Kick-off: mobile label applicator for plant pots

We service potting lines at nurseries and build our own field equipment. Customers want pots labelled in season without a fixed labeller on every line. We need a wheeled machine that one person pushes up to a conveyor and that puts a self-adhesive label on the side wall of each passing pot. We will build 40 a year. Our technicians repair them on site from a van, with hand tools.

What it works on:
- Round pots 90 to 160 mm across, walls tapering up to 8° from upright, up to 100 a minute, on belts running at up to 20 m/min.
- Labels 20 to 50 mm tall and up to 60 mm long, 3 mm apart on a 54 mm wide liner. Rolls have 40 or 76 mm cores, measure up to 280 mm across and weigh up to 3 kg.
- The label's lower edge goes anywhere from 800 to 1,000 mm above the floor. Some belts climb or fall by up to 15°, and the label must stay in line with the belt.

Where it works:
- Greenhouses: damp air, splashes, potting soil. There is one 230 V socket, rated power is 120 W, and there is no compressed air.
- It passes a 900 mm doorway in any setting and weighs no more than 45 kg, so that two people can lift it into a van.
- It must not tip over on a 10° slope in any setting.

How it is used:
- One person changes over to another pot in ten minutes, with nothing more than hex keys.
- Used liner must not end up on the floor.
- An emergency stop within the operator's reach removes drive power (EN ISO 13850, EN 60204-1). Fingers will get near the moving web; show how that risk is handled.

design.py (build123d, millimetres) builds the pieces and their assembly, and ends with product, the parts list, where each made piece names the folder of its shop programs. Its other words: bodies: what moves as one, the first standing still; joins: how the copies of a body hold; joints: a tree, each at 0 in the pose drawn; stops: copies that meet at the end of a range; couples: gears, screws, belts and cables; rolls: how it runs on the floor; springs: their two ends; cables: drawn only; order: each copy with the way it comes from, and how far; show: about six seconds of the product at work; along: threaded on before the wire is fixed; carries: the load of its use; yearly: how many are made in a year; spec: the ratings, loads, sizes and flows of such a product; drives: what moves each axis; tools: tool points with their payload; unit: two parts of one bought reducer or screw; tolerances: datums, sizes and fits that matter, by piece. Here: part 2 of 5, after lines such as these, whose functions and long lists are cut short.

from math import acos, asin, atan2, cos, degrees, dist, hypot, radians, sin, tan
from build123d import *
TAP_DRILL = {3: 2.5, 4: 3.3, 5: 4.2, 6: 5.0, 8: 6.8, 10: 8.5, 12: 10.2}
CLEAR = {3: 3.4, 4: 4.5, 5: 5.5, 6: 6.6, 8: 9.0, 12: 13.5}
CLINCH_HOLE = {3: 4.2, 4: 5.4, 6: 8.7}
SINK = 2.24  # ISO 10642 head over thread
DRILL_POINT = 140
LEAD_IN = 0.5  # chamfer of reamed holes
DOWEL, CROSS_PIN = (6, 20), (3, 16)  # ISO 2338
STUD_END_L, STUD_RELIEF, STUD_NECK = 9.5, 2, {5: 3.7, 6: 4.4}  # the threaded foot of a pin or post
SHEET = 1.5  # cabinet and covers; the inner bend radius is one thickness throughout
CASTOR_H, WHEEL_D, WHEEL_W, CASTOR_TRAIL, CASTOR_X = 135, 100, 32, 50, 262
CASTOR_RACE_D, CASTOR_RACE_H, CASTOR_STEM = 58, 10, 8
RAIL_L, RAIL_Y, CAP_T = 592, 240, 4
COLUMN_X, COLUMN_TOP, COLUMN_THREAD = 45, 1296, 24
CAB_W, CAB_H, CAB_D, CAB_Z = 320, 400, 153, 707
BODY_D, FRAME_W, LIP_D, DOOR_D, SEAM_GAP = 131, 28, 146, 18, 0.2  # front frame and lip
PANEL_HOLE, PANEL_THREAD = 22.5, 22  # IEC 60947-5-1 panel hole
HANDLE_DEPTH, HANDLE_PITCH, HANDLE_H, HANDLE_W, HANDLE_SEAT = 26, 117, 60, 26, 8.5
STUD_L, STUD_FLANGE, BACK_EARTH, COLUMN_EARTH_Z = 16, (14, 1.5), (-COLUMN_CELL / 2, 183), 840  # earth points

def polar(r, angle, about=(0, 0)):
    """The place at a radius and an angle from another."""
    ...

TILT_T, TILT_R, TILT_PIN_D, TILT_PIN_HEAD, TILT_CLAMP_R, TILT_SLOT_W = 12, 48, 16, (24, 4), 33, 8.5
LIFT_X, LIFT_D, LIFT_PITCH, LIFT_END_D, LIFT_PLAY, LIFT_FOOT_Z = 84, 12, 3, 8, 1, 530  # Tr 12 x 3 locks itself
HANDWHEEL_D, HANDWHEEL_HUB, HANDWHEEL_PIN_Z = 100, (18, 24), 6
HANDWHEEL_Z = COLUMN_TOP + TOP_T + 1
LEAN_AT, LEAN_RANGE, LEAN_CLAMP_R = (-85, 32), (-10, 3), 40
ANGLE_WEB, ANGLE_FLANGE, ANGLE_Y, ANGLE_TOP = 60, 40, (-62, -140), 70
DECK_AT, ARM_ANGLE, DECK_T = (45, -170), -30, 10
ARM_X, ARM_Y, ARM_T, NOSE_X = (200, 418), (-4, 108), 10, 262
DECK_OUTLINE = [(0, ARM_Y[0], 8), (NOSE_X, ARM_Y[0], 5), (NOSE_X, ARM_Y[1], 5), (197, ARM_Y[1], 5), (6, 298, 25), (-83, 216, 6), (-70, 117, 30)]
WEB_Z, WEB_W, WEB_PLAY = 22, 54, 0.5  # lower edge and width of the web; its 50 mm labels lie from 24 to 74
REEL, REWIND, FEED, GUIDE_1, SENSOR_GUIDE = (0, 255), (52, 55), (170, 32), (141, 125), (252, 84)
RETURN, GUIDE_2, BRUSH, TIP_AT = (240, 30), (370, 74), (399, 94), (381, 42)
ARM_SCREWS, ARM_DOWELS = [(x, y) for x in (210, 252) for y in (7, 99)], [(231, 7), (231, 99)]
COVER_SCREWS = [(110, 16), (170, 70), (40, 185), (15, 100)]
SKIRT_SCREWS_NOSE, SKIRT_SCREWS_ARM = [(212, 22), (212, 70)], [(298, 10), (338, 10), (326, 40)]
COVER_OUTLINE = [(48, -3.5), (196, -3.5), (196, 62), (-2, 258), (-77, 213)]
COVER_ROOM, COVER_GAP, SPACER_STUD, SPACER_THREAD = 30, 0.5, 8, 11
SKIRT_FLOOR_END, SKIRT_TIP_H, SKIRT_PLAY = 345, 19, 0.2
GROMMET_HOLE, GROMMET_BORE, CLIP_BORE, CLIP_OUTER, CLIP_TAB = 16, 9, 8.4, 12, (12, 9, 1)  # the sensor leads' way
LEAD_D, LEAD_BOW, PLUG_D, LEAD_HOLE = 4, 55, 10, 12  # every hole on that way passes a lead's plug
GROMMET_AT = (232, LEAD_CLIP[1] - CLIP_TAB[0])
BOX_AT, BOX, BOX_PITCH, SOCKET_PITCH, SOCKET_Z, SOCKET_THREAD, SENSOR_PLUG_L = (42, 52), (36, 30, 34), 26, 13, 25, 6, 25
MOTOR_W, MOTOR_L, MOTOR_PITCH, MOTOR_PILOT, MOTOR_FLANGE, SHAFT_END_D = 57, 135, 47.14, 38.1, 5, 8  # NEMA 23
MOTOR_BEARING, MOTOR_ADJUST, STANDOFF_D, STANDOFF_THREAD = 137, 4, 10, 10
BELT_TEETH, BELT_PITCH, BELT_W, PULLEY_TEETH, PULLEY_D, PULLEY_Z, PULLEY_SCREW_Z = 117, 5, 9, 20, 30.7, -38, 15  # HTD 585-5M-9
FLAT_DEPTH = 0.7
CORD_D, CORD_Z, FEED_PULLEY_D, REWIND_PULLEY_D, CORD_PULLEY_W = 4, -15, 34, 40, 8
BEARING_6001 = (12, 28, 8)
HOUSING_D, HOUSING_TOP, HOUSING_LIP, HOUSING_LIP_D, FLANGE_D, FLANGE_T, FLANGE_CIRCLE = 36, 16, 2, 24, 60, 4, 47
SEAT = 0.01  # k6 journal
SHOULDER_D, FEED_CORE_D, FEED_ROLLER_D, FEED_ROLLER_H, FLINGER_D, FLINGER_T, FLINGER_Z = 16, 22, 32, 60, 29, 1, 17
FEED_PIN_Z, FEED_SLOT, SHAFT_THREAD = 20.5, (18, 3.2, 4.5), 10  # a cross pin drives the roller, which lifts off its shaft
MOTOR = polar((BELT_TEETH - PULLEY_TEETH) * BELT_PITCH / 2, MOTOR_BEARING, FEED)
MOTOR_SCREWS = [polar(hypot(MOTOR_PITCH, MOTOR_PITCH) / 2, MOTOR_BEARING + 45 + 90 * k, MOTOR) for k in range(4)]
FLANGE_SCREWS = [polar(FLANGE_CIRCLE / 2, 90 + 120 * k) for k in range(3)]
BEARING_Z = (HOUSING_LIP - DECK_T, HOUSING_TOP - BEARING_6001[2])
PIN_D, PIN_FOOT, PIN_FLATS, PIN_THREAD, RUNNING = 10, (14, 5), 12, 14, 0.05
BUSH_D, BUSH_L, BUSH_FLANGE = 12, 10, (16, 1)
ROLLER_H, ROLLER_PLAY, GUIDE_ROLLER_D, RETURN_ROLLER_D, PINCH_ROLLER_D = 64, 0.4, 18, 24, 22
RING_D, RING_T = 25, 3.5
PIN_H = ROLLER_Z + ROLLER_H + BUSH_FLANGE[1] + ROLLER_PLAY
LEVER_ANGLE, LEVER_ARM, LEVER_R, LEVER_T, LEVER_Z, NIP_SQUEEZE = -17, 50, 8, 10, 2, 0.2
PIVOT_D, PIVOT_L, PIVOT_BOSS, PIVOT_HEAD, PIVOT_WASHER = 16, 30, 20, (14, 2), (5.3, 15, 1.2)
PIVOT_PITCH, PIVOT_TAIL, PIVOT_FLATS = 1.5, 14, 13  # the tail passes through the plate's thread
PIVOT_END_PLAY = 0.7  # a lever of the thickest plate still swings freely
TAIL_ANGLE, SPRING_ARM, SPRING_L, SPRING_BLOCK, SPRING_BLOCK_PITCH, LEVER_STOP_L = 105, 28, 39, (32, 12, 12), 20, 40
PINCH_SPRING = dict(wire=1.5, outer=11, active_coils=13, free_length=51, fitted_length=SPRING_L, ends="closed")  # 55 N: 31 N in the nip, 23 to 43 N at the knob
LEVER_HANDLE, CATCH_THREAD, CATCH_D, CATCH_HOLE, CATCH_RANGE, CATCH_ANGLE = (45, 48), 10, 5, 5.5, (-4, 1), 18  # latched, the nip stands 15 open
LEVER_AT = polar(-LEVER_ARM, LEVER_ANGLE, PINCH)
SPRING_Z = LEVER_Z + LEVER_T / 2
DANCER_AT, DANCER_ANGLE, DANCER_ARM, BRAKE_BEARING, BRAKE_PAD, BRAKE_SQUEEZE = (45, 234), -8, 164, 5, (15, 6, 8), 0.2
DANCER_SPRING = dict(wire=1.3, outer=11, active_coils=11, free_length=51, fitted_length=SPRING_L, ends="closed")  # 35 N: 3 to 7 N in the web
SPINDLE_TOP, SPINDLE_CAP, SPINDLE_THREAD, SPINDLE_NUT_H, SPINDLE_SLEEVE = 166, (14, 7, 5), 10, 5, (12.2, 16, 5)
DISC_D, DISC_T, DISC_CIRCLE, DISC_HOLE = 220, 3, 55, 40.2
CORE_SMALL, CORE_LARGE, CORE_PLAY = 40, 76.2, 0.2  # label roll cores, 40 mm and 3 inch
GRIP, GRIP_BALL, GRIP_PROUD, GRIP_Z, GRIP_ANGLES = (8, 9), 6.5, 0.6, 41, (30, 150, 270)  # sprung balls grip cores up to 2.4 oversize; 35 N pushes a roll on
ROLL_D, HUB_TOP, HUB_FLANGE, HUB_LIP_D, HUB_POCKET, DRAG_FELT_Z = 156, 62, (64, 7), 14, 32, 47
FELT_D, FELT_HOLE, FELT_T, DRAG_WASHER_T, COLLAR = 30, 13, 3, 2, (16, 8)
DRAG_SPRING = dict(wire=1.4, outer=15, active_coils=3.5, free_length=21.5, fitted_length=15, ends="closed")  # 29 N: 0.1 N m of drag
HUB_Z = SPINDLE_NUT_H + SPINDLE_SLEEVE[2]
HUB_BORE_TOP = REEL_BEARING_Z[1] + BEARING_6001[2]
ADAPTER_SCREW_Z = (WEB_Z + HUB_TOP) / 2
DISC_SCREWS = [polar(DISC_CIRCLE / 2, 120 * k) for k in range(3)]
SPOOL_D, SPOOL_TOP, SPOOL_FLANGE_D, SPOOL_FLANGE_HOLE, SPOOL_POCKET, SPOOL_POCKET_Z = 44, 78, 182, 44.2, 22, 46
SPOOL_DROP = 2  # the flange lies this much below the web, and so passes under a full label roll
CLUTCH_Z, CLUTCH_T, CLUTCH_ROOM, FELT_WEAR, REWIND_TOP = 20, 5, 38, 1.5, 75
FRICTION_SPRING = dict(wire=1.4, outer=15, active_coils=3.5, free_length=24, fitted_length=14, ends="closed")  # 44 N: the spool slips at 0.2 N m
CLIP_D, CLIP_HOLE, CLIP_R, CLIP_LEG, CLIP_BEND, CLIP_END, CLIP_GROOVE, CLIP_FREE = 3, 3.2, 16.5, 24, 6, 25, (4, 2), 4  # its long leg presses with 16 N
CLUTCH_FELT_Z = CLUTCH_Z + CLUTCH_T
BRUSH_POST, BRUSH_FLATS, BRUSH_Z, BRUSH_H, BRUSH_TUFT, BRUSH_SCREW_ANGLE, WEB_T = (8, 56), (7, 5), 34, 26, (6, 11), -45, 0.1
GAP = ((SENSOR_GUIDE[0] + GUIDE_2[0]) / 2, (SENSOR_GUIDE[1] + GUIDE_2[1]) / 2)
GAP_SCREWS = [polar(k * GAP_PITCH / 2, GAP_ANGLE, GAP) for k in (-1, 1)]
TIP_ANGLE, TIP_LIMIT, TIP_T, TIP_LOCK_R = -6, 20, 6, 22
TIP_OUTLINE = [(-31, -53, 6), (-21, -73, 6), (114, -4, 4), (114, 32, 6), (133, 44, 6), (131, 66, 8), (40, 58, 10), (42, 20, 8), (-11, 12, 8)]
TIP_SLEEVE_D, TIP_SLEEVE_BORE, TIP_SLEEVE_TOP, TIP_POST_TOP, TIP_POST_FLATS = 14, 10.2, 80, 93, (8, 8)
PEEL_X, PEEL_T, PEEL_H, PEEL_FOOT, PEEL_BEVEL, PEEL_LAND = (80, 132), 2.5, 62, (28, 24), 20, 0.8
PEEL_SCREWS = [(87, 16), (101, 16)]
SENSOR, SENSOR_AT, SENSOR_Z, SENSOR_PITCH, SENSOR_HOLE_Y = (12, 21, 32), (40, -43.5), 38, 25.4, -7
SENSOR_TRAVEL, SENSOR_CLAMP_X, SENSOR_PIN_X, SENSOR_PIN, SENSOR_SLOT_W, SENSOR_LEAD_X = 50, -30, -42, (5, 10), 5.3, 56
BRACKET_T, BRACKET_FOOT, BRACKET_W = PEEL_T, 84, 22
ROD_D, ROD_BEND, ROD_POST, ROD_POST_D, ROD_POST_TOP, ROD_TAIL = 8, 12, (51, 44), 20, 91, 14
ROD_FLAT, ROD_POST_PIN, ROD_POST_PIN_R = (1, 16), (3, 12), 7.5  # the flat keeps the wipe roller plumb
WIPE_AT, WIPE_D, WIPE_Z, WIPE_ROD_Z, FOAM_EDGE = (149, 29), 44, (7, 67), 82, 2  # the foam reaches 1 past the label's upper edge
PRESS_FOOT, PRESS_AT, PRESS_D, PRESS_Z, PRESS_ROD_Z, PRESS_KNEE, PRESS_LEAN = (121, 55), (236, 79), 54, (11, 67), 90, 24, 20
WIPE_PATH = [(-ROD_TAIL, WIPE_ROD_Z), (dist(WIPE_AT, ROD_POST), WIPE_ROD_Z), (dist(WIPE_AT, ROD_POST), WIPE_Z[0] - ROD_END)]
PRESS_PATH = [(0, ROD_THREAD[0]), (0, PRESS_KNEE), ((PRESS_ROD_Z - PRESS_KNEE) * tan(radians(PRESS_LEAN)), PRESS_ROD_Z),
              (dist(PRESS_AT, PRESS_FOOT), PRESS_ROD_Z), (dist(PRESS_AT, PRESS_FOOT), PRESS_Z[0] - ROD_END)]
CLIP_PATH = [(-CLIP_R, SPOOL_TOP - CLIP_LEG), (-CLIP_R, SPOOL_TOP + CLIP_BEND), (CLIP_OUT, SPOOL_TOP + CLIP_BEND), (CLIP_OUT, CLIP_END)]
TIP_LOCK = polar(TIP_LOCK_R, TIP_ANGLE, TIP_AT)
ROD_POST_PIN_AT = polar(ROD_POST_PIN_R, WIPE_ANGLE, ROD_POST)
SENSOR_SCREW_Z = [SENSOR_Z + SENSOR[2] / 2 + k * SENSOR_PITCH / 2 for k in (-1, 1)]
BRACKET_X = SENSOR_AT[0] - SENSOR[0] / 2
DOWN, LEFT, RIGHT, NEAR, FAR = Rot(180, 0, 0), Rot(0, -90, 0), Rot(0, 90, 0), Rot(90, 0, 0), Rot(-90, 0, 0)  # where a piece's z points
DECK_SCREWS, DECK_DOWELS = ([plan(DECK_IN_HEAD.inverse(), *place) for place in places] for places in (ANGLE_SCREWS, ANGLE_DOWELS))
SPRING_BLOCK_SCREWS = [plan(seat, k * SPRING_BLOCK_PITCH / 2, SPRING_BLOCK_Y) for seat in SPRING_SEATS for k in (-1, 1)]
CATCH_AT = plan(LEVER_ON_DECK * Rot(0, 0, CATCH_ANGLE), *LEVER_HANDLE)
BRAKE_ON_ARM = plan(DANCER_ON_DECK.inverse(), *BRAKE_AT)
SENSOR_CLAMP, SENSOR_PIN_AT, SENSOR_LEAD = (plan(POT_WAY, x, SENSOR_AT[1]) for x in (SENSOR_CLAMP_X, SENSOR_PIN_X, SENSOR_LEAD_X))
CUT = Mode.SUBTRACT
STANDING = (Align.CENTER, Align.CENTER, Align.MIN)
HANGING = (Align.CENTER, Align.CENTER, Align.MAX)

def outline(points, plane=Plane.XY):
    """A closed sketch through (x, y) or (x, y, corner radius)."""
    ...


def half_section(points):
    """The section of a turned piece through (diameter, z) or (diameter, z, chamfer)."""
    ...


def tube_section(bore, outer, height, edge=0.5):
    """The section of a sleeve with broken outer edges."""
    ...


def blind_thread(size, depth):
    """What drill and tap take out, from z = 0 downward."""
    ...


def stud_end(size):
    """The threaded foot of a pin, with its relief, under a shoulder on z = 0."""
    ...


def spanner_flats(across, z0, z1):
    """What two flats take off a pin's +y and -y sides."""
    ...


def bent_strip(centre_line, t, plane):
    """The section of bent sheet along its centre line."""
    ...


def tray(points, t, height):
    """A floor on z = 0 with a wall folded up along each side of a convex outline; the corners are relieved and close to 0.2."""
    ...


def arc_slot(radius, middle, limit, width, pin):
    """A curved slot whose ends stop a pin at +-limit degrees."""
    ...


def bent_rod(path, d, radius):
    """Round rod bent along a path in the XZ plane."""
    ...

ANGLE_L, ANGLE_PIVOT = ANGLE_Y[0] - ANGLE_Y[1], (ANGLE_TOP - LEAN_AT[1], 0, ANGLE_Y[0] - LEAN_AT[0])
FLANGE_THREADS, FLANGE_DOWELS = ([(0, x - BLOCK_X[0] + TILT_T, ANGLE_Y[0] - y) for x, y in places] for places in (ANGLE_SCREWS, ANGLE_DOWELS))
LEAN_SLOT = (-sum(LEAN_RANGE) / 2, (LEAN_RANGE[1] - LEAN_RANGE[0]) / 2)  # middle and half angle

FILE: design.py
def make_lean_bracket():
    """An angle along z: its web turns on the tilt block, its flange carries the head plate."""
    with BuildPart() as bracket:
        extrude(outline([(0, 0), (ANGLE_WEB, 0), (ANGLE_WEB, TILT_T), (TILT_T, TILT_T), (TILT_T, ANGLE_FLANGE), (0, ANGLE_FLANGE)]), ANGLE_L)
        with BuildSketch(Plane(ANGLE_PIVOT, x_dir=(0, 0, 1), z_dir=(0, 1, 0))):
            add(arc_slot(LEAN_CLAMP_R, *LEAN_SLOT, TILT_SLOT_W, 8))
        extrude(amount=TILT_T, mode=CUT)
        with Locations(Pos(ANGLE_PIVOT) * NEAR):
            Hole(TILT_PIN_D / 2)
        for d, places in ((6, FLANGE_THREADS), (DOWEL[0], FLANGE_DOWELS)):
            with Locations([Pos(place) * LEFT for place in places]):
                Hole(d / 2)
    return bracket.part


# ---------------------------------------------------------------- head plate and feed drive
HOUSING_SCREWS = [(cx + x, cy + y) for cx, cy in (FEED, REWIND) for x, y in FLANGE_SCREWS]
DECK_THREADS = {4: HOUSING_SCREWS + COVER_SCREWS + SKIRT_SCREWS_NOSE + SPRING_BLOCK_SCREWS, 6: ARM_SCREWS + [GUIDE_1], SPINDLE_THREAD: [REEL], PIVOT_D: [LEVER_AT, DANCER_AT]}
DECK_HOLES = {CLEAR[6]: DECK_SCREWS, CATCH_HOLE: [CATCH_AT]}
DECK_REAMED = {DOWEL[0]: DECK_DOWELS + ARM_DOWELS}
FLANGE_POCKET_D = FLANGE_D + 0.4


def make_head_plate():
    with BuildPart() as plate:
        with BuildSketch():
            add(outline(DECK_OUTLINE))
            with Locations(MOTOR_SCREWS):  # the motor slides in these to tension its belt
                SlotCenterToCenter(MOTOR_ADJUST, CLEAR[5], rotation=MOTOR_BEARING, mode=CUT)
        extrude(amount=-DECK_T)
        with Locations(FEED, REWIND):
            CounterBoreHole(HOUSING_D / 2, FLANGE_POCKET_D / 2, FLANGE_T)
        for d, places in (*DECK_THREADS.items(), *DECK_HOLES.items(), *DECK_REAMED.items()):
            with Locations(places):
                Hole(d / 2)
    return plate.part


def make_bearing_housing():
    """A shaft slides into it with both its 6001 bearings; its spigot centres it in the head plate."""
    bore, spigot = BEARING_6001[1] + 0.02, HOUSING_D - RUNNING  # H7 seat
    with BuildPart() as housing:
        revolve(half_section([(HOUSING_LIP_D, -DECK_T), (spigot, -DECK_T, 0.5), (spigot, -FLANGE_T), (FLANGE_D, -FLANGE_T), (FLANGE_D, 0), (HOUSING_D, 0),
                              (HOUSING_D, HOUSING_TOP, 0.5), (bore, HOUSING_TOP, 0.5), (bore, BEARING_Z[0]), (HOUSING_LIP_D, BEARING_Z[0])]), Axis.Z)
        with Locations(FLANGE_SCREWS):
            CounterSinkHole(CLEAR[4] / 2, SINK * 4 / 2, counter_sink_angle=90)
    return housing.part


def make_housing_spacer():
    with BuildPart() as spacer:
        revolve(tube_section(HOUSING_LIP_D, BEARING_6001[1] - 0.2, BEARING_Z[1] - BEARING_Z[0] - BEARING_6001[2], 0.3), Axis.Z)
    return spacer.part


JOURNAL_END = BEARING_Z[0] + 0.5
FLAT_END = JOURNAL_END - 2.5
CORD_SHAFT_END = CORD_Z - CORD_PULLEY_W / 2 - 1
FEED_ROLLER_Z = FLINGER_Z + FLINGER_T
FEED_TOP = FEED_ROLLER_Z + FEED_ROLLER_H


def drive_end(end):
    """Pulley seat, bearing journal and shoulder, which the two driven shafts share."""
    journal = BEARING_6001[0] + SEAT
    return [(0, end), (SHAFT_END_D - 0.02, end, 0.5), (SHAFT_END_D - 0.02, JOURNAL_END), (journal, JOURNAL_END, 0.5), (journal, HOUSING_TOP), (SHOULDER_D, HOUSING_TOP)]


def shaft_flat(z0, z1):
    """What a flat for set screws takes off an 8 mm shaft, on its +x side."""
    with BuildPart() as flat:
        with Locations((SHAFT_END_D / 2 - FLAT_DEPTH, 0, z0)):
            Box(2, SHAFT_END_D, z1 - z0, align=(Align.MIN, Align.CENTER, Align.MIN))
    return flat.part


def make_feed_shaft():
    seat, top = BEARING_6001[0] - 0.03, FEED_TOP - 0.5
    with BuildPart() as shaft:
        revolve(half_section([*drive_end(PULLEY_Z), (SHOULDER_D, FLINGER_Z), (seat, FLINGER_Z), (seat, top, 0.5), (0, top)]), Axis.Z)
        add(shaft_flat(PULLEY_Z, FLAT_END), mode=CUT)
        with Locations(Pos(0, 0, FEED_PIN_Z) * RIGHT):
            Hole(CROSS_PIN[0] / 2)
        with Locations((0, 0, top)):
            add(blind_thread(5, SHAFT_THREAD), mode=CUT)
    return shaft.part


def make_feed_core():
    """The slot in its lower end takes the shaft's cross pin."""
    length, width, depth = FEED_SLOT
    with BuildPart() as core:
        revolve(half_section([(BEARING_6001[0], 0, 0.5), (FEED_CORE_D, 0), (FEED_CORE_D, FEED_ROLLER_H), (BEARING_6001[0], FEED_ROLLER_H, 0.5)]), Axis.Z)
        with BuildSketch():
            SlotOverall(length, width)
        extrude(amount=depth, mode=CUT)
    return core.part


def make_feed_sleeve():
    """Vulcanised on the core, and turned to size on it."""
    with BuildPart() as sleeve:
        with BuildSketch():
            Circle(FEED_ROLLER_D / 2)
            Circle(FEED_CORE_D / 2, mode=CUT)
        extrude(amount=FEED_ROLLER_H)
    return sleeve.part


def make_flinger():
    """Clamped between the shaft's shoulder and the roller; it covers the bearing and stays inside the nip."""
    with BuildPart() as flinger:
        with BuildSketch():
            Circle(FLINGER_D / 2)
            Circle(BEARING_6001[0] / 2 + 0.1, mode=CUT)
        extrude(amount=FLINGER_T)
    return flinger.part


def cord_pulley(pitch_d):
    """For the round belt, groove on z = 0; its boss bears on the lower bearing and holds the shaft down."""
    half, boss = CORD_PULLEY_W / 2, BEARING_Z[0] - CORD_Z
    with BuildPart() as pulley:
        revolve(half_section([(SHAFT_END_D, -half, 0.3), (pitch_d, -half, 0.5), (pitch_d, half, 0.5), (SHOULDER_D, half), (SHOULDER_D, boss, 0.3), (SHAFT_END_D, boss, 0.3)]), Axis.Z)
        Torus(pitch_d / 2, CORD_D / 2, mode=CUT)
        with Locations(RIGHT):
            Cylinder(3 / 2, pitch_d / 2, align=STANDING, mode=CUT)
    return pulley.part


def make_feed_pulley():
    return cord_pulley(FEED_PULLEY_D)


def make_rewind_pulley():
    return cord_pulley(REWIND_PULLEY_D)


def make_motor_standoff():
    with BuildPart() as standoff:
        revolve(tube_section(TAP_DRILL[5], STANDOFF_D, COVER_ROOM), Axis.Z)
        with Locations((0, 0, 0), (0, 0, COVER_ROOM - STANDOFF_THREAD - 1)):
            Cylinder(5 / 2, STANDOFF_THREAD + 1, align=STANDING, mode=CUT)
    return standoff.part


BOX_SCREWS = [(BOX_AT[0] + k * BOX_PITCH / 2, BOX_AT[1]) for k in (-1, 1)]


def make_belt_cover():
    with BuildPart() as cover:
        add(tray(COVER_OUTLINE, SHEET, SHEET + COVER_ROOM - COVER_GAP))
        with BuildSketch():
            with Locations(MOTOR):
                RectangleRounded(MOTOR_W + MOTOR_ADJUST + 1, MOTOR_W + MOTOR_ADJUST + 1, 4, rotation=MOTOR_BEARING)
            with Locations(COVER_SCREWS):
                Circle(CLEAR[4] / 2)
            with Locations(BOX_SCREWS):
                Circle(CLINCH_HOLE[3] / 2)
        extrude(amount=SHEET, mode=CUT)
    return cover.part


# ---------------------------------------------------------------- idle rollers and pinch lever
def standing_pin(rise):
    """Screws into its plate by the flats on its foot."""
    foot_d, foot_h, top = PIN_FOOT[0], PIN_FOOT[1] + rise, PIN_H + rise
    with BuildPart() as pin:
        revolve(half_section([*stud_end(6), (foot_d, 0), (foot_d, foot_h), (PIN_D - RUNNING, foot_h), (PIN_D - RUNNING, top, 0.5), (0, top)]), Axis.Z)
        add(spanner_flats(PIN_FLATS, 0, PIN_FOOT[1]), mode=CUT)
        with Locations((0, 0, top)):
            add(blind_thread(6, PIN_THREAD), mode=CUT)
    return pin.part


def make_roller_pin():
    return standing_pin(0)


def make_long_roller_pin():
    """Lifts the first guide roller to the level of the arm."""
    return standing_pin(ARM_T)


def idle_roller(d):
    with BuildPart() as roller:
        revolve(half_section([(BUSH_D, 0, 0.5), (d, 0, 0.5), (d, ROLLER_H, 0.5), (BUSH_D, ROLLER_H, 0.5)]), Axis.Z)
    return roller.part


def make_guide_roller():
    return idle_roller(GUIDE_ROLLER_D)


def make_return_roller():
    return idle_roller(RETURN_ROLLER_D)


def make_pinch_roller():
    """Knurled over its length."""
    return idle_roller(PINCH_ROLLER_D)


def make_guide_ring():
    with BuildPart() as ring:
        revolve(half_section([(GUIDE_ROLLER_D - 0.1, 0, 0.3), (RING_D, 0, 0.5), (RING_D, RING_T, 0.5), (GUIDE_ROLLER_D - 0.1, RING_T, 0.3)]), Axis.Z)
    return ring.part


def make_pinch_lever():
    """The roller stands at its knee and the catch at its end; the spring bears on its tail."""
    knee, tail = (LEVER_ARM, 0), polar(SPRING_ARM + 3, TAIL_ANGLE)
    with BuildPart() as lever:
        with BuildSketch():
            for start, end in (((0, 0), knee), (knee, LEVER_HANDLE), ((0, 0), tail)):
                SlotCenterPoint((Vector(start) + Vector(end)) / 2, end, 2 * LEVER_R)
            with Locations((0, 0), LEVER_HANDLE):
                Circle(PIVOT_BOSS / 2)
        extrude(amount=LEVER_T)
        with Locations((0, 0, LEVER_T)):
            CounterSinkHole(PIN_D / 2, PIN_D / 2 + LEAD_IN, counter_sink_angle=90)
        for place, size in ((knee, 6), (LEVER_HANDLE, CATCH_THREAD)):
            with Locations(place):
                Hole(size / 2)
    return lever.part


def make_dancer_arm():
    """Swings under the reel disc; its short leg carries the brake pad."""
    with BuildPart() as arm:
        with BuildSketch():
            for end, width in (((DANCER_ARM, 0), 2 * LEVER_R), (BRAKE_ON_ARM, BRAKE_PAD[0] - 3)):
                SlotCenterPoint(Vector(end) / 2, end, width)
            Circle(PIVOT_BOSS / 2)
        extrude(amount=LEVER_T)
        with Locations((0, 0, LEVER_T)):
            CounterSinkHole(PIN_D / 2, PIN_D / 2 + LEAD_IN, counter_sink_angle=90)
        for place, size in (((DANCER_ARM, 0), 6), (BRAKE_ON_ARM, 4)):
            with Locations(place):
                Hole(size / 2)
    return arm.part


PIVOT_PIN_L = LEVER_T + PIVOT_L + PIVOT_END_PLAY


def make_lever_pivot():
    """A long bush that keeps a lever's roller upright. It screws into the head plate ready reamed, by the flats on its tail, and is greased."""
    end = LEVER_Z - PIVOT_L
    with BuildPart() as pivot:
        revolve(half_section([(PIN_D, end, 0.3), (PIVOT_TAIL, end, 0.3), (PIVOT_TAIL, -DECK_T), (PIVOT_D, -DECK_T, 0.5), (PIVOT_D, -STUD_RELIEF), (PIVOT_TAIL, -STUD_RELIEF),
                              (PIVOT_TAIL, 0), (PIVOT_BOSS, 0), (PIVOT_BOSS, LEVER_Z, 0.3), (PIN_D, LEVER_Z, 0.3)]), Axis.Z)
        add(spanner_flats(PIVOT_FLATS, end, end + 8), mode=CUT)
    return pivot.part


def make_pivot_pin():
    """Pressed into a lever up to its head; it runs in the lever pivot."""
    (head_d, head_h), tight, free = PIVOT_HEAD, PIN_D + 0.04, PIN_D - 0.03
    with BuildPart() as pin:
        revolve(half_section([(0, -head_h), (head_d, -head_h, 0.5), (head_d, 0), (tight, 0), (tight, LEVER_T - 1.5), (free, LEVER_T - 0.5),
                              (free, PIVOT_PIN_L, 0.5), (0, PIVOT_PIN_L)]), Axis.Z)
        with Locations((0, 0, PIVOT_PIN_L)):
            add(blind_thread(5, SHAFT_THREAD), mode=CUT)
    return pin.part


def make_spring_block():
    with BuildPart() as block:
        Box(*SPRING_BLOCK, align=STANDING)
        with GridLocations(SPRING_BLOCK_PITCH, 0, 2, 1):
            Hole(CLEAR[4] / 2)
        with Locations(Pos(0, 0, SPRING_Z) * NEAR):
            Hole(6 / 2)
    return block.part


def coil(spring):
    """A coil spring at its fitted length."""
    with BuildPart() as part:
        with BuildSketch():
            Circle(spring["outer"] / 2)
            Circle(spring["outer"] / 2 - spring["wire"], mode=CUT)
        extrude(amount=spring["fitted_length"])
    return part.part


def make_pinch_spring():
    return coil(PINCH_SPRING)


def make_dancer_spring():
    return coil(DANCER_SPRING)


def make_drag_spring():
    return coil(DRAG_SPRING)


def make_friction_spring():
    return coil(FRICTION_SPRING)


# ---------------------------------------------------------------- unwind
SPINDLE_D, SPINDLE_THREAD_TOP, SPINDLE_FLAT_Z = SHAFT_END_D, SPINDLE_NUT_H + 0.5, DRAG_FELT_Z + 1
SPINDLE_SEAT, SPINDLE_SOCKET = (HUB_Z - 2, HUB_BORE_TOP + 7), (SPINDLE_D + 0.1, 24)
SPINDLE_FOOT = SPINDLE_SEAT[1] - SPINDLE_SOCKET[1]


def make_spindle_base():
    """Screws into the head plate, carries the reel's bearings, and takes the spindle in its socket."""
    seat, (low, high), socket = BEARING_6001[0] - 0.03, SPINDLE_SEAT, SPINDLE_SOCKET[0]
    with BuildPart() as base:
        revolve(half_section([(0, -DECK_T), (SPINDLE_THREAD, -DECK_T, 0.9), (SPINDLE_THREAD, low), (seat, low), (seat, high, 0.5), (socket, high, 0.3),
                              (socket, SPINDLE_FOOT), (0, SPINDLE_FOOT)]), Axis.Z)
    return base.part


def make_reel_spindle():
    with BuildPart() as spindle:
        revolve(half_section([(0, SPINDLE_FOOT), (SPINDLE_D, SPINDLE_FOOT, 0.5), (SPINDLE_D, SPINDLE_TOP, 0.5), (0, SPINDLE_TOP)]), Axis.Z)
        add(shaft_flat(SPINDLE_FLAT_Z, SPINDLE_TOP), mode=CUT)
    return spindle.part


def make_spindle_cap():
    (d, h, socket), bore = SPINDLE_CAP, SPINDLE_D - 0.1
    with BuildPart() as cap:
        revolve(half_section([(0, 0), (bore, 0), (bore, -socket, 0.3), (d, -socket, 0.5), (d, h - socket, 1), (0, h - socket)]), Axis.Z)
    return cap.part


FLANGE_TOP = WEB_Z - DISC_T  # of the reel hub; the rewind hub's lies lower by SPOOL_DROP
FLANGE_BOTTOM = FLANGE_TOP - HUB_FLANGE[1]


def grip_seats(core):
    """The floors of the three holes for the sprung balls in a seat for a core; z points outward."""
    return [Pos(*polar(core / 2 - GRIP_PROUD - GRIP[1], angle), GRIP_Z) * Rot(0, 0, angle) * RIGHT for angle in GRIP_ANGLES]


def make_reel_hub():
    """Takes a 40 mm roll core; two 6001 bearings in one bore, the drag in the pocket above."""
    flange_d, seat, hub, relief = HUB_FLANGE[0], BEARING_6001[1] - 0.1, CORE_SMALL - CORE_PLAY, HUB_BORE_TOP + 1
    with BuildPart() as part:
        revolve(half_section([(seat, HUB_Z, 0.5), (hub, HUB_Z, 0.5), (hub, FLANGE_BOTTOM), (flange_d, FLANGE_BOTTOM), (flange_d, FLANGE_TOP), (hub, FLANGE_TOP), (hub, HUB_TOP, 1),
                              (HUB_POCKET, HUB_TOP), (HUB_POCKET, DRAG_FELT_Z), (HUB_LIP_D, DRAG_FELT_Z), (HUB_LIP_D, relief), (HOUSING_LIP_D, relief),
                              (HOUSING_LIP_D, HUB_BORE_TOP), (seat, HUB_BORE_TOP)]), Axis.Z)
        with Locations(grip_seats(CORE_SMALL)):
            Cylinder(GRIP[0] / 2, 2 * GRIP[1], align=STANDING, mode=CUT)
        with Locations(DISC_SCREWS):
            Hole(3 / 2)
    return part.part


def web_disc(d, hole):
    """Carries the edge of the web; screwed to a hub's flange."""
    with BuildPart() as disc:
        Cylinder(d / 2, DISC_T, align=HANGING)
        Hole(hole / 2)
        with Locations(DISC_SCREWS):
            CounterSinkHole(CLEAR[3] / 2, SINK * 3 / 2, counter_sink_angle=90)
    return disc.part


def make_reel_disc():
    return web_disc(DISC_D, DISC_HOLE)


def make_core_adapter():
    """Takes a 3 inch roll core."""
    outer = CORE_LARGE - 2 * CORE_PLAY
    with BuildPart() as ring:
        revolve(half_section([(CORE_SMALL, WEB_Z, 1), (outer, WEB_Z, 0.5), (outer, HUB_TOP, 3), (CORE_SMALL, HUB_TOP, 0.5)]), Axis.Z)
        with Locations(grip_seats(CORE_LARGE)):
            Cylinder(GRIP[0] / 2, 2 * GRIP[1], align=STANDING, mode=CUT)
        with Locations(Pos(0, 0, ADAPTER_SCREW_Z) * RIGHT):
            Cylinder(6 / 2, CORE_LARGE, align=STANDING, mode=CUT)
    return ring.part


def make_friction_felt():
    with BuildPart() as felt:
        with BuildSketch():
            Circle(FELT_D / 2)
            Circle(FELT_HOLE / 2, mode=CUT)
        extrude(amount=FELT_T)
    return felt.part


def make_drag_washer():
    """Its D hole keeps it from turning on the spindle."""
    with BuildPart() as washer:
        with BuildSketch():
            Circle(FELT_D / 2)
            Circle(SHAFT_END_D / 2 + 0.15, mode=CUT)
            with Locations((SHAFT_END_D / 2 - FLAT_DEPTH + 0.15, 0)):
                Rectangle(2, SHAFT_END_D, align=(Align.MIN, Align.CENTER))
        extrude(amount=DRAG_WASHER_T)
    return washer.part


# ---------------------------------------------------------------- rewind
SPOOL_BORE, REWIND_SHOULDER = BEARING_6001[0], SPOOL_POCKET_Z - FELT_WEAR


def make_rewind_shaft():
    journal = SPOOL_BORE - 0.15
    with BuildPart() as shaft:
        revolve(half_section([*drive_end(CORD_SHAFT_END), (SHOULDER_D, CLUTCH_Z), (FELT_D, CLUTCH_Z), (FELT_D, CLUTCH_FELT_Z), (journal, CLUTCH_FELT_Z),
                              (journal, REWIND_SHOULDER, 0.5), (8, REWIND_SHOULDER), (8, REWIND_TOP, 0.8), (0, REWIND_TOP)]), Axis.Z)
        add(shaft_flat(CORD_SHAFT_END, FLAT_END), mode=CUT)
    return shaft.part


def make_rewind_hub():
    seat, flange_d = CLUTCH_FELT_Z + FELT_T, HUB_FLANGE[0]
    low, high = FLANGE_BOTTOM - SPOOL_DROP, FLANGE_TOP - SPOOL_DROP
    with BuildPart() as hub:
        revolve(half_section([(CLUTCH_ROOM, low), (flange_d, low, 0.5), (flange_d, high), (SPOOL_D, high), (SPOOL_D, SPOOL_TOP, 1), (SPOOL_POCKET, SPOOL_TOP),
                              (SPOOL_POCKET, SPOOL_POCKET_Z), (SPOOL_BORE, SPOOL_POCKET_Z), (SPOOL_BORE, seat), (CLUTCH_ROOM, seat)]), Axis.Z)
        with Locations((-CLIP_R, 0, SPOOL_TOP)):
            Hole(CLIP_HOLE / 2, CLIP_LEG)
        with BuildSketch(Plane.YZ.offset(SPOOL_D / 2)):
            SlotCenterPoint((0, SPOOL_TOP), (0, CLIP_END), CLIP_GROOVE[0])
        extrude(amount=-CLIP_GROOVE[1], mode=CUT)
        with Locations(DISC_SCREWS):
            Hole(3 / 2)
    return hub.part


def make_rewind_flange():
    return web_disc(SPOOL_FLANGE_D, SPOOL_FLANGE_HOLE)


def make_liner_clip():
    """A hairpin of spring wire: its long leg pinches the liner into the hub's groove, and it is drawn out to free the full spool."""
    return bent_rod(CLIP_PATH, CLIP_D, CLIP_BEND)


# ---------------------------------------------------------------- arm
ARM_PINS = [GUIDE_2, SENSOR_GUIDE, RETURN, TIP_AT]
ARM_THREADS = {4: SKIRT_SCREWS_ARM, 5: [BRUSH], 6: [TIP_LOCK, *ARM_PINS]}
ARM_HOLES = {CLEAR[6]: ARM_SCREWS, CLEAR[3]: GAP_SCREWS, LEAD_HOLE: [GAP]}


def make_arm():
    (x0, x1), (y0, y1) = ARM_X, ARM_Y
    with BuildPart() as arm:
        extrude(outline([(x0, y0, 3), (x1, y0, 8), (x1, y1, 8), (x0, y1, 3)]), ARM_T)
        for d, places in (*ARM_THREADS.items(), *ARM_HOLES.items(), (DOWEL[0], ARM_DOWELS)):
            with Locations(places):
                Hole(d / 2)
    return arm.part


def make_arm_skirt():
    """A channel under the arm that hides the sensor leads; its sides taper toward the tip."""
    near, far = ARM_Y[0] - SKIRT_PLAY - SHEET / 2, ARM_Y[1] + SKIRT_PLAY + SHEET / 2
    top, end = SHEET + COVER_ROOM + ARM_T - 1, ARM_X[1] - 2
    with BuildPart() as skirt:
        extrude(bent_strip([(near, top), (near, SHEET / 2), (far, SHEET / 2), (far, top)], SHEET, Plane.YZ.offset(ARM_X[0])), SKIRT_FLOOR_END - ARM_X[0], dir=(1, 0, 0))
        for y in (near, far):
            wing = [(SKIRT_FLOOR_END, 2 * SHEET), (end, top - SKIRT_TIP_H, 3), (end, top, 3), (SKIRT_FLOOR_END, top)]
            extrude(outline(wing, Plane.XZ.offset(-y)), SHEET / 2, both=True)
        with Locations(SKIRT_SCREWS_NOSE + SKIRT_SCREWS_ARM):
            Hole(CLEAR[4] / 2)
        with Locations(GROMMET_AT):
            Hole(GROMMET_HOLE / 2)
    return skirt.part


def make_brush_post():
    d, h = BRUSH_POST
    with BuildPart() as post:
        revolve(half_section([*stud_end(5), (d, 0), (d, h, 0.5), (0, h)]), Axis.Z)
        add(spanner_flats(BRUSH_FLATS[0], h - BRUSH_FLATS[1], h), mode=CUT)
    return post.part


# ---------------------------------------------------------------- tip
TIP_SHOULDER = TIP_SLEEVE_TOP - 6
TIP_SLEEVE_DEPTH = TIP_SHOULDER - TIP_T + 1


def make_tip_post():
    with BuildPart() as post:
        revolve(half_section([*stud_end(6), (PIN_D - RUNNING, 0), (PIN_D - RUNNING, TIP_SHOULDER, 0.5), (6, TIP_SHOULDER), (6, TIP_POST_TOP, 0.6), (0, TIP_POST_TOP)]), Axis.Z)
        add(spanner_flats(TIP_POST_FLATS[0], TIP_SHOULDER - TIP_POST_FLATS[1], TIP_SHOULDER), mode=CUT)
    return post.part


def make_tip_sleeve():
    """Carries the wing nut's force down to the tip plate."""
    height, cone = TIP_SLEEVE_TOP - TIP_T, (TIP_SLEEVE_BORE - CLEAR[6]) / 2 / tan(radians(DRILL_POINT / 2))
    with BuildPart() as sleeve:
        revolve(half_section([(TIP_SLEEVE_BORE, 0), (TIP_SLEEVE_D, 0, 0.3), (TIP_SLEEVE_D, height, 0.5), (CLEAR[6], height),
                              (CLEAR[6], TIP_SLEEVE_DEPTH + cone), (TIP_SLEEVE_BORE, TIP_SLEEVE_DEPTH)]), Axis.Z)
    return sleeve.part


TIP_THREADS = {4: PEEL_SCREWS, 5: [SENSOR_CLAMP]}
TIP_HOLES = {CLEAR[ROD_D]: [PRESS_FOOT], LEAD_HOLE: [SENSOR_LEAD]}
TIP_REAMED = {SENSOR_PIN[0]: [SENSOR_PIN_AT], ROD_POST_PIN[0]: [ROD_POST_PIN_AT]}


def make_tip_plate():
    with BuildPart() as plate:
        with BuildSketch():
            add(outline(TIP_OUTLINE))
            add(arc_slot(TIP_LOCK_R, 0, TIP_LIMIT, CLEAR[6], 6), mode=CUT)
        extrude(amount=TIP_T)
        with Locations((0, 0, TIP_T)):
            CounterSinkHole(PIN_D / 2, PIN_D / 2 + LEAD_IN, counter_sink_angle=90)
        for d, places in (*TIP_THREADS.items(), *TIP_HOLES.items(), *TIP_REAMED.items()):
            with Locations(places):
                Hole(d / 2)
        with Locations(Pos(ROD_POST) * DOWN):
            CounterSinkHole(CLEAR[5] / 2, SINK * 5 / 2, counter_sink_angle=90)
    return plate.part


def make_peel_plate():
    """The blade lies on z = 0 with its edge on x = 0; its foot is folded up along y = 0."""
    length, (foot_l, foot_w) = PEEL_X[1] - PEEL_X[0], PEEL_FOOT
    bevel = (PEEL_T - PEEL_LAND) / tan(radians(PEEL_BEVEL))  # the land is polished to a full round
    with BuildPart() as plate:
        extrude(outline([(0, 2 * PEEL_T), (length, 2 * PEEL_T), (length, PEEL_H, 3), (0, PEEL_H)]), PEEL_T)
        foot = bent_strip([(3 * PEEL_T, PEEL_T / 2), (PEEL_T / 2, PEEL_T / 2), (PEEL_T / 2, foot_w)], PEEL_T, Plane.YZ.offset(length - foot_l))
        extrude(foot, foot_l, dir=(1, 0, 0))
        extrude(outline([(0, PEEL_LAND), (bevel, PEEL_T), (0, PEEL_T)], Plane.XZ), PEEL_H, dir=(0, 1, 0), mode=CUT)
        with Locations([Pos(PEEL_X[1] - x, 0, y) * NEAR for x, y in PEEL_SCREWS]):
            Hole(CLEAR[4] / 2, 2 * PEEL_T)
    return plate.part


def make_sensor_bracket():
    """Slides along the pots' way on a pin and a thumb screw, which the ends of its slot meet."""
    slot = (SENSOR_PIN_X - SENSOR_PIN[0] / 2, SENSOR_CLAMP_X + SENSOR_TRAVEL + 5 / 2)
    face, top = BRACKET_X - BRACKET_T / 2, SENSOR_Z + SENSOR[2] + 2 - TIP_T
    with BuildPart() as bracket:
        section = bent_strip([(BRACKET_X - BRACKET_FOOT, BRACKET_T / 2), (face, BRACKET_T / 2), (face, top)], BRACKET_T, Plane.XZ.offset(-SENSOR_AT[1]))
        extrude(section, BRACKET_W / 2, both=True)
        with BuildSketch():
            with Locations((sum(slot) / 2, SENSOR_AT[1])):
                SlotOverall(slot[1] - slot[0], SENSOR_SLOT_W)
        extrude(amount=BRACKET_T, mode=CUT)
        with Locations([Pos(face, SENSOR_AT[1] + SENSOR_HOLE_Y, z - TIP_T) * RIGHT for z in SENSOR_SCREW_Z]):
            Hole(CLEAR[3] / 2)
    return bracket.part


def make_rod_post():
    """The wipe rod slides through it along x, and a thumb screw holds it."""
    with BuildPart() as post:
        revolve(half_section([(0, TIP_T), (ROD_POST_D, TIP_T, 0.5), (ROD_POST_D, ROD_POST_TOP, 1), (0, ROD_POST_TOP)]), Axis.Z)
        with Locations(Pos(0, 0, TIP_T) * DOWN):
            add(blind_thread(5, PIN_THREAD), mode=CUT)
        with Locations(Pos(ROD_POST_PIN_R, 0, TIP_T) * DOWN):
            Hole(ROD_POST_PIN[0] / 2, ROD_POST_PIN[1] - TIP_T + 2)
        with Locations(Pos(0, 0, WIPE_ROD_Z) * RIGHT):
            Hole((ROD_D + 0.1) / 2)
        with Locations(Pos(0, 0, WIPE_ROD_Z) * NEAR):
            Cylinder(5 / 2, ROD_POST_D, align=STANDING, mode=CUT)
    return post.part


def make_wipe_rod():
    """The thumb screw bears on the flat along its tail."""
    depth, end = ROD_FLAT
    with BuildPart() as rod:
        add(bent_rod(WIPE_PATH, ROD_D, ROD_BEND))
        with Locations((end, depth - ROD_D / 2, WIPE_ROD_Z)):
            Box(end + ROD_TAIL, 2 * depth, ROD_D, align=(Align.MAX, Align.MAX, Align.CENTER), mode=CUT)
    return rod.part


def make_press_rod():
    return bent_rod(PRESS_PATH, ROD_D, ROD_BEND)

# ---------------------------------------------------------------- standard parts
CAP_HEAD = {3: (5.5, 2.5), 4: (7, 3), 5: (8.5, 4), 6: (10, 5), 8: (13, 6), 12: (18, 10)}  # ISO 4762: head, key
BUTTON_HEAD = {3: (5.7, 2), 4: (7.6, 2.5), 5: (9.5, 3), 6: (10.5, 4), 8: (14, 5), 12: (21, 8)}  # ISO 7380: head, key


def hexagon(flats, z):
    with BuildSketch(Plane.XY.offset(z)) as sketch:
        RegularPolygon(flats / 2, 6, major_radius=False)
    return sketch.sketch


def shank(d, length):
    return [(0, -length), (d, -length, min(0.12 * d, 0.6))]


def make_cap_screw(d, length):
    head, key = CAP_HEAD[d]
    with BuildPart() as screw:
        revolve(half_section([*shank(d, length), (d, 0), (head, 0), (head, d, d / 10), (0, d)]), Axis.Z)
        extrude(hexagon(key, d), -0.55 * d, mode=CUT)
    return screw.part


def make_button_screw(d, length):
    (head, key), h = BUTTON_HEAD[d], 0.55 * d
    with BuildPart() as screw:
        revolve(half_section([*shank(d, length), (d, 0), (head, 0), (head, 0.15 * h), (0.9 * head, 0.4 * h), (0.7 * head, 0.72 * h), (0.45 * head, h), (0, h)]), Axis.Z)
        extrude(hexagon(0.75 * key, h), -0.6 * h, mode=CUT)
    return screw.part


def make_countersunk_screw(d, length):
    with BuildPart() as screw:
        revolve(half_section([*shank(d, length), (d, -(SINK - 1) * d / 2), (SINK * d, 0), (0, 0)]), Axis.Z)
        extrude(hexagon(BUTTON_HEAD[d][1], 0), -0.4 * d, mode=CUT)
    return screw.part


def make_hex_screw(d, length, flats):
    with BuildPart() as screw:
        revolve(half_section([*shank(d, length), (d, 0), (0, 0)]), Axis.Z)
        extrude(hexagon(flats, 0), 0.7 * d)
    return screw.part


def make_set_screw(d, length):
    with BuildPart() as screw:
        revolve(half_section([*shank(d, length), (d, 0), (0, 0)]), Axis.Z)
        extrude(hexagon(d / 2, 0), -0.39 * length, mode=CUT)
    return screw.part


def make_sleeve(bore, outer, height):
    """Washers, spacer sleeves, clinch stand-offs and bearing rings."""
    with BuildPart() as sleeve:
        with BuildSketch():
            Circle(outer / 2)
            Circle(bore / 2, mode=CUT)
        extrude(amount=height)
    return sleeve.part


def make_nut(d, flats, height, collar=0):
    with BuildPart() as nut:
        extrude(hexagon(flats, 0), height)
        revolve(half_section([(0, 0), (1.16 * flats, 0, 0.07 * flats), (1.16 * flats, height, 0.07 * flats), (0, height)]), Axis.Z, mode=Mode.INTERSECT)
        if collar:
            revolve(half_section([(0, height), (0.94 * flats, height), (0.8 * flats, height + collar), (0, height + collar)]), Axis.Z)
        Hole(d / 2)
    return nut.part


def make_wing_nut():
    with BuildPart() as nut:
        revolve(half_section([(0, 0), (12, 0), (9.6, 7.8), (0, 7.8)]), Axis.Z)
        for k in (-1, 1):
            extrude(outline([(4 * k, 2.8), (5.5 * k, 2.8), (15 * k, 13.8), (10.2 * k, 15.6), (4 * k, 7.8)], Plane.XZ), 1.2, both=True)
        Hole(6 / 2)
    return nut.part


def make_clinch_nut(d, body, height):
    with BuildPart() as nut:
        revolve(half_section([(d, -0.9), (CLINCH_HOLE[d], -0.9), (CLINCH_HOLE[d], 0), (body, 0), (body, height), (d, height)]), Axis.Z)
    return nut.part


def make_weld_stud(d, length):
    """Its flange is masked for the powder, and gives the ring lugs a bare face."""
    flange_d, flange_t = STUD_FLANGE
    with BuildPart() as stud:
        revolve(half_section([(0, 0), (flange_d, 0), (flange_d, flange_t), (d, flange_t), (d, length, d / 10), (0, length)]), Axis.Z)
    return stud.part


def make_dowel(d, length):
    with BuildPart() as dowel:
        revolve(half_section([(0, 0), (d, 0, d / 10), (d, length, d / 10), (0, length)]), Axis.Z)
    return dowel.part


def make_rivet(d, grip):
    rim, crown, h = 1.75 * d, d / 2, 0.6 * d
    with BuildPart() as rivet:
        revolve(half_section([(0, -grip - h), (crown, -grip - h), (rim, -grip), (d, -grip), (d, 0), (rim, 0), (crown, h), (0, h)]), Axis.Z)
    return rivet.part


def make_spacer(length):
    """A hexagon stand-off that hangs from z = 0 by its stud, and is tapped at its lower end."""
    with BuildPart() as spacer:
        extrude(hexagon(7, 0), -length)
        revolve(half_section([(0, 0), (4, 0), (4, SPACER_STUD, 0.4), (0, SPACER_STUD)]), Axis.Z)
        with Locations(Pos(0, 0, -length) * DOWN):
            Hole(4 / 2, SPACER_THREAD)
    return spacer.part


def make_inner_ring(bearing):
    bore, outer, width = bearing
    return make_sleeve(bore, bore + 0.32 * (outer - bore), width)


def make_outer_ring(bearing):
    bore, outer, width = bearing
    seal, race = bore + 0.33 * (outer - bore), outer - 0.32 * (outer - bore)
    with BuildPart() as ring:
        revolve(half_section([(race, 0), (outer, 0), (outer, width), (race, width), (race, width - 0.3), (seal, width - 0.3), (seal, 0.3), (race, 0.3)]), Axis.Z)
    return ring.part


def make_plain_bush(bore, outer, length, flange_d):
    flange_t = BUSH_FLANGE[1]
    with BuildPart() as bush:
        revolve(half_section([(bore, -flange_t), (flange_d, -flange_t), (flange_d, 0), (outer + 0.04, 0), (outer + 0.04, length - flange_t, 0.4), (bore, length - flange_t)]), Axis.Z)
    return bush.part


def make_slot_nut(slot, length, depth):
    """z = 0 is the profile's face, x runs along the groove."""
    mouth, lip, width, shoulder, _ = slot
    wide = width / 2 - 0.4
    half = [(mouth / 2 - 0.15, -0.5), (mouth / 2 - 0.15, -lip), (wide, -lip), (wide, -shoulder), (wide - depth + shoulder, -depth)]
    with BuildPart() as nut:
        extrude(outline([(-y, z) for y, z in half] + half[::-1], Plane.YZ), length / 2, both=True)
        Hole(8 / 2)
    return nut.part


def make_end_cap(cell, thread):
    """A round peg grips one screw port; a diamond peg in the other keeps it square."""
    peg = TAP_DRILL[thread] / 2
    with BuildPart() as cap:
        with BuildSketch():
            RectangleRounded(2 * cell, cell, cell / 15)
        extrude(amount=CAP_T)
        chamfer(cap.edges().group_by(Axis.Z)[-1], 0.8)
        with Locations((-cell / 2, 0)):
            Cylinder(peg + 0.02, 10, align=HANGING)
        extrude(outline([(cell / 2 + x * peg / 2, y * (peg - 0.05)) for x, y in ((1, 0), (0, 1), (-1, 0), (0, -1))]), -10)
    return cap.part


# ---------------------------------------------------------------- bought units: stand
AXLE = (-CASTOR_TRAIL, 0, WHEEL_D / 2 - CASTOR_H)


def make_castor_head():
    with BuildPart() as head:
        revolve(half_section([(0, CASTOR_STEM), (8, CASTOR_STEM, 0.6), (8, 0), (CASTOR_RACE_D, 0, 3), (CASTOR_RACE_D, -CASTOR_RACE_H), (16, -CASTOR_RACE_H),
                              (16, -CASTOR_RACE_H - 14.2), (26, -CASTOR_RACE_H - 14.2), (26, -CASTOR_RACE_H - 17), (0, -CASTOR_RACE_H - 17)]), Axis.Z)
    return head.part


def make_castor_fork():
    # axle and brake pedal are drawn as one with the fork
    top, crown, inside, t = -CASTOR_RACE_H - 0.1, -CASTOR_RACE_H - 14, WHEEL_W / 2 + 4, 3
    x, _, z = AXLE
    with BuildPart() as fork:
        revolve(half_section([(0, top), (CASTOR_RACE_D + 6, top, 3), (CASTOR_RACE_D + 6, crown, 2), (0, crown)]), Axis.Z)
        for k in (-1, 1):
            cheek = [(22, crown + 4), (-32, crown + 4), (x - 14, z + 4, 10), (x - 4, z - 14, 9), (x + 16, z - 10, 12), (14, crown - 24, 30)]
            extrude(outline(cheek, Plane.XZ.offset(k * (inside + t / 2))), t / 2, both=True)
        pedal = [(-26, crown + 9), (-56, crown + 9, 6), (-104, crown - 6, 3), (-106, crown - 14), (-100, crown - 12), (-56, crown + 1), (-26, crown + 1)]
        extrude(outline(pedal, Plane.XZ), inside - 1, both=True)
        with Locations((-82, 0, crown)):
            Box(18, 12, 30, mode=CUT)
        with Locations(Pos(AXLE) * NEAR):
            Cylinder(6, 2 * (inside + t))
            for k in (-1, 1):
                extrude(hexagon(13, k * (inside + t)).moved(Pos(AXLE) * NEAR), 5 * k)
        Hole(16.2 / 2)
    return fork.part


def make_castor_wheel():
    half, hub = WHEEL_W / 2, WHEEL_W / 2 + 3.8
    with BuildPart() as wheel:
        side = [(6.05, hub), (13, hub), (15, half - 4), (33, half - 4), (36, half), (WHEEL_D / 2, half, 8)]
        revolve(outline([(p[0], -p[1], *p[2:]) for p in side] + side[::-1], Plane.XZ), Axis.Z)
    return wheel.part


def make_star_knob():
    with BuildPart() as knob:
        with BuildSketch(Plane.XY.offset(15)) as star:
            Circle(25)
            with PolarLocations(27, 5, 54):
                Circle(11, mode=CUT)
            fillet(star.vertices(), 3)
        extrude(amount=16)
        fillet(knob.edges().group_by(Axis.Z)[-1], 2)
        revolve(half_section([*shank(8, 25), (8, 0), (18, 0), (22, 16), (0, 16)]), Axis.Z)
    return knob.part


def make_clamp_lever():
    with BuildPart() as lever:
        revolve(half_section([*shank(8, 25), (8, 0), (14, 0), (14, 7), (18, 7), (18, 28, 2), (0, 28)]), Axis.Z)
        extrude(outline([(0, 14), (78, 36, 3), (76, 44, 3), (0, 26)], Plane.XZ), 5, both=True)
    return lever.part


def make_lead_screw():
    """z = 0 is the floor."""
    journal, low, high = LIFT_END_D - RUNNING, LIFT_FOOT_Z + 3, COLUMN_TOP - BUSH_FLANGE[1] - LIFT_PLAY
    foot, top = LIFT_FOOT_Z - 10, HANDWHEEL_Z + HANDWHEEL_HUB[1]
    with BuildPart() as screw:
        revolve(half_section([(0, foot), (journal, foot, 1), (journal, low), (LIFT_D, low), (LIFT_D, high), (journal, high), (journal, top, 1), (0, top)]), Axis.Z)  # thread drawn plain
        with Locations(Pos(0, 0, HANDWHEEL_Z + HANDWHEEL_PIN_Z) * RIGHT):
            Hole(CROSS_PIN[0] / 2)
    return screw.part


def make_handwheel():
    (hub, h), rim = HANDWHEEL_HUB, HANDWHEEL_D / 2
    with BuildPart() as wheel:
        revolve(outline([(LIFT_END_D / 2, 0), (hub / 2, 0), (hub / 2, 12), (rim, 12, 4), (rim, h + 4, 4), (rim - 10, h + 4, 4), (rim - 12, 17), (hub / 2, 17), (hub / 2, h), (LIFT_END_D / 2, h)], Plane.XZ), Axis.Z)
        with Locations(Pos(0, rim / 2, h - 1) * RIGHT):
            Cylinder(7, rim - 6)  # its handle, folded away
        with Locations(Pos(0, 0, HANDWHEEL_PIN_Z) * RIGHT):
            Hole(CROSS_PIN[0] / 2)
    return wheel.part


# ---------------------------------------------------------------- bought units: cabinet
def make_cabinet_handle():
    foot = HANDLE_PITCH / 2
    with BuildPart() as handle:
        side = [(foot + 17, 0), (foot + 2, HANDLE_H, 14), (-foot - 2, HANDLE_H, 14), (-foot - 17, 0), (-foot + 13, 0),
                (-foot + 17, HANDLE_H - 16, 8), (foot - 17, HANDLE_H - 16, 8), (foot - 13, 0)]
        extrude(outline(side, Plane.XZ), HANDLE_W / 2, both=True)
        fillet([e for e in handle.edges() if abs(e.center().Y) > HANDLE_W / 2 - 0.1 and e.center().Z > 0.1], 4)
        with Locations((-foot, 0, HANDLE_H), (foot, 0, HANDLE_H)):
            CounterBoreHole(CLEAR[6] / 2, 11 / 2, HANDLE_H - HANDLE_SEAT)
    return handle.part


def panel_unit(front, thread=12):
    """A 22 mm panel fitting: its front from z = 0 up, its thread below."""
    with BuildPart() as unit:
        revolve(half_section([(0, -thread), (PANEL_THREAD, -thread, 0.5), (PANEL_THREAD, 0), *front]), Axis.Z)
    return unit.part


def make_stop_button():
    return panel_unit([(30, 0), (30, 10, 1), (20, 10), (20, 22), (40, 25), (40, 34), (32, 39), (16, 41), (0, 41)])


def make_start_button():
    return panel_unit([(31, 0), (31, 6, 1.5), (24, 6), (24, 4.5), (0, 5)])


def make_buzzer():
    return panel_unit([(40, 0), (40, 4, 1.5), (5, 4), (5, 1), (0, 1)], 28)


def make_contact_block(contacts):
    """Screws onto a button from behind; z = 0 bears on the panel."""
    with BuildPart() as block:
        Box(30, 40, 40, align=STANDING)
        fillet(block.edges().filter_by(Axis.Z), 3)
        Cylinder(PANEL_THREAD / 2, 13, align=STANDING, mode=CUT)
        with Locations((0, 0, 40)):
            with GridLocations(14, 24, contacts, 2):
                Hole(2.5, 3)
    return block.part


def make_lock_body():
    with BuildPart() as body:
        revolve(half_section([(12.1, -18), (PANEL_THREAD, -18, 0.5), (PANEL_THREAD, 0), (30, 0), (30, 4, 1.5), (12.1, 4)]), Axis.Z)
    return body.part


LOCK_CAM_Z, LOCK_CAM_T = BODY_D - SHEET - CAB_D, 3


def make_lock_wing():
    with BuildPart() as wing:
        revolve(half_section([(0, LOCK_CAM_Z), (16, LOCK_CAM_Z), (16, -18.1), (12, -18.1), (12, 4.1), (28, 4.1), (26, 9), (0, 9)]), Axis.Z)
        extrude(outline([(-21, 6), (21, 6), (19, 22, 5), (-19, 22, 5)], Plane.YZ), 4, both=True)
        with Locations((0, 0, LOCK_CAM_Z)):
            Box(8, 8, LOCK_CAM_T - 0.3, align=HANGING)
            Hole(5 / 2, 10)
    return wing.part


def make_lock_cam():
    """The tongue's edges are ramps, which draw the door onto its gasket."""
    crown = [(-11, -3.5), (-3, 0), (3, 0), (11, -3.5)]
    with BuildPart() as cam:
        extrude(outline([(9, -9, 6), (9, 9, 6), (-13, 9), (-13, -9)]), -LOCK_CAM_T)
        extrude(outline(crown + [(y, z - LOCK_CAM_T) for y, z in crown[::-1]], Plane.YZ.offset(-12)), 21, dir=(-1, 0, 0))
        Box(8.1, 8.1, 2 * LOCK_CAM_T, mode=CUT)
    return cam.part


KNOB_SCREW_Z = 16
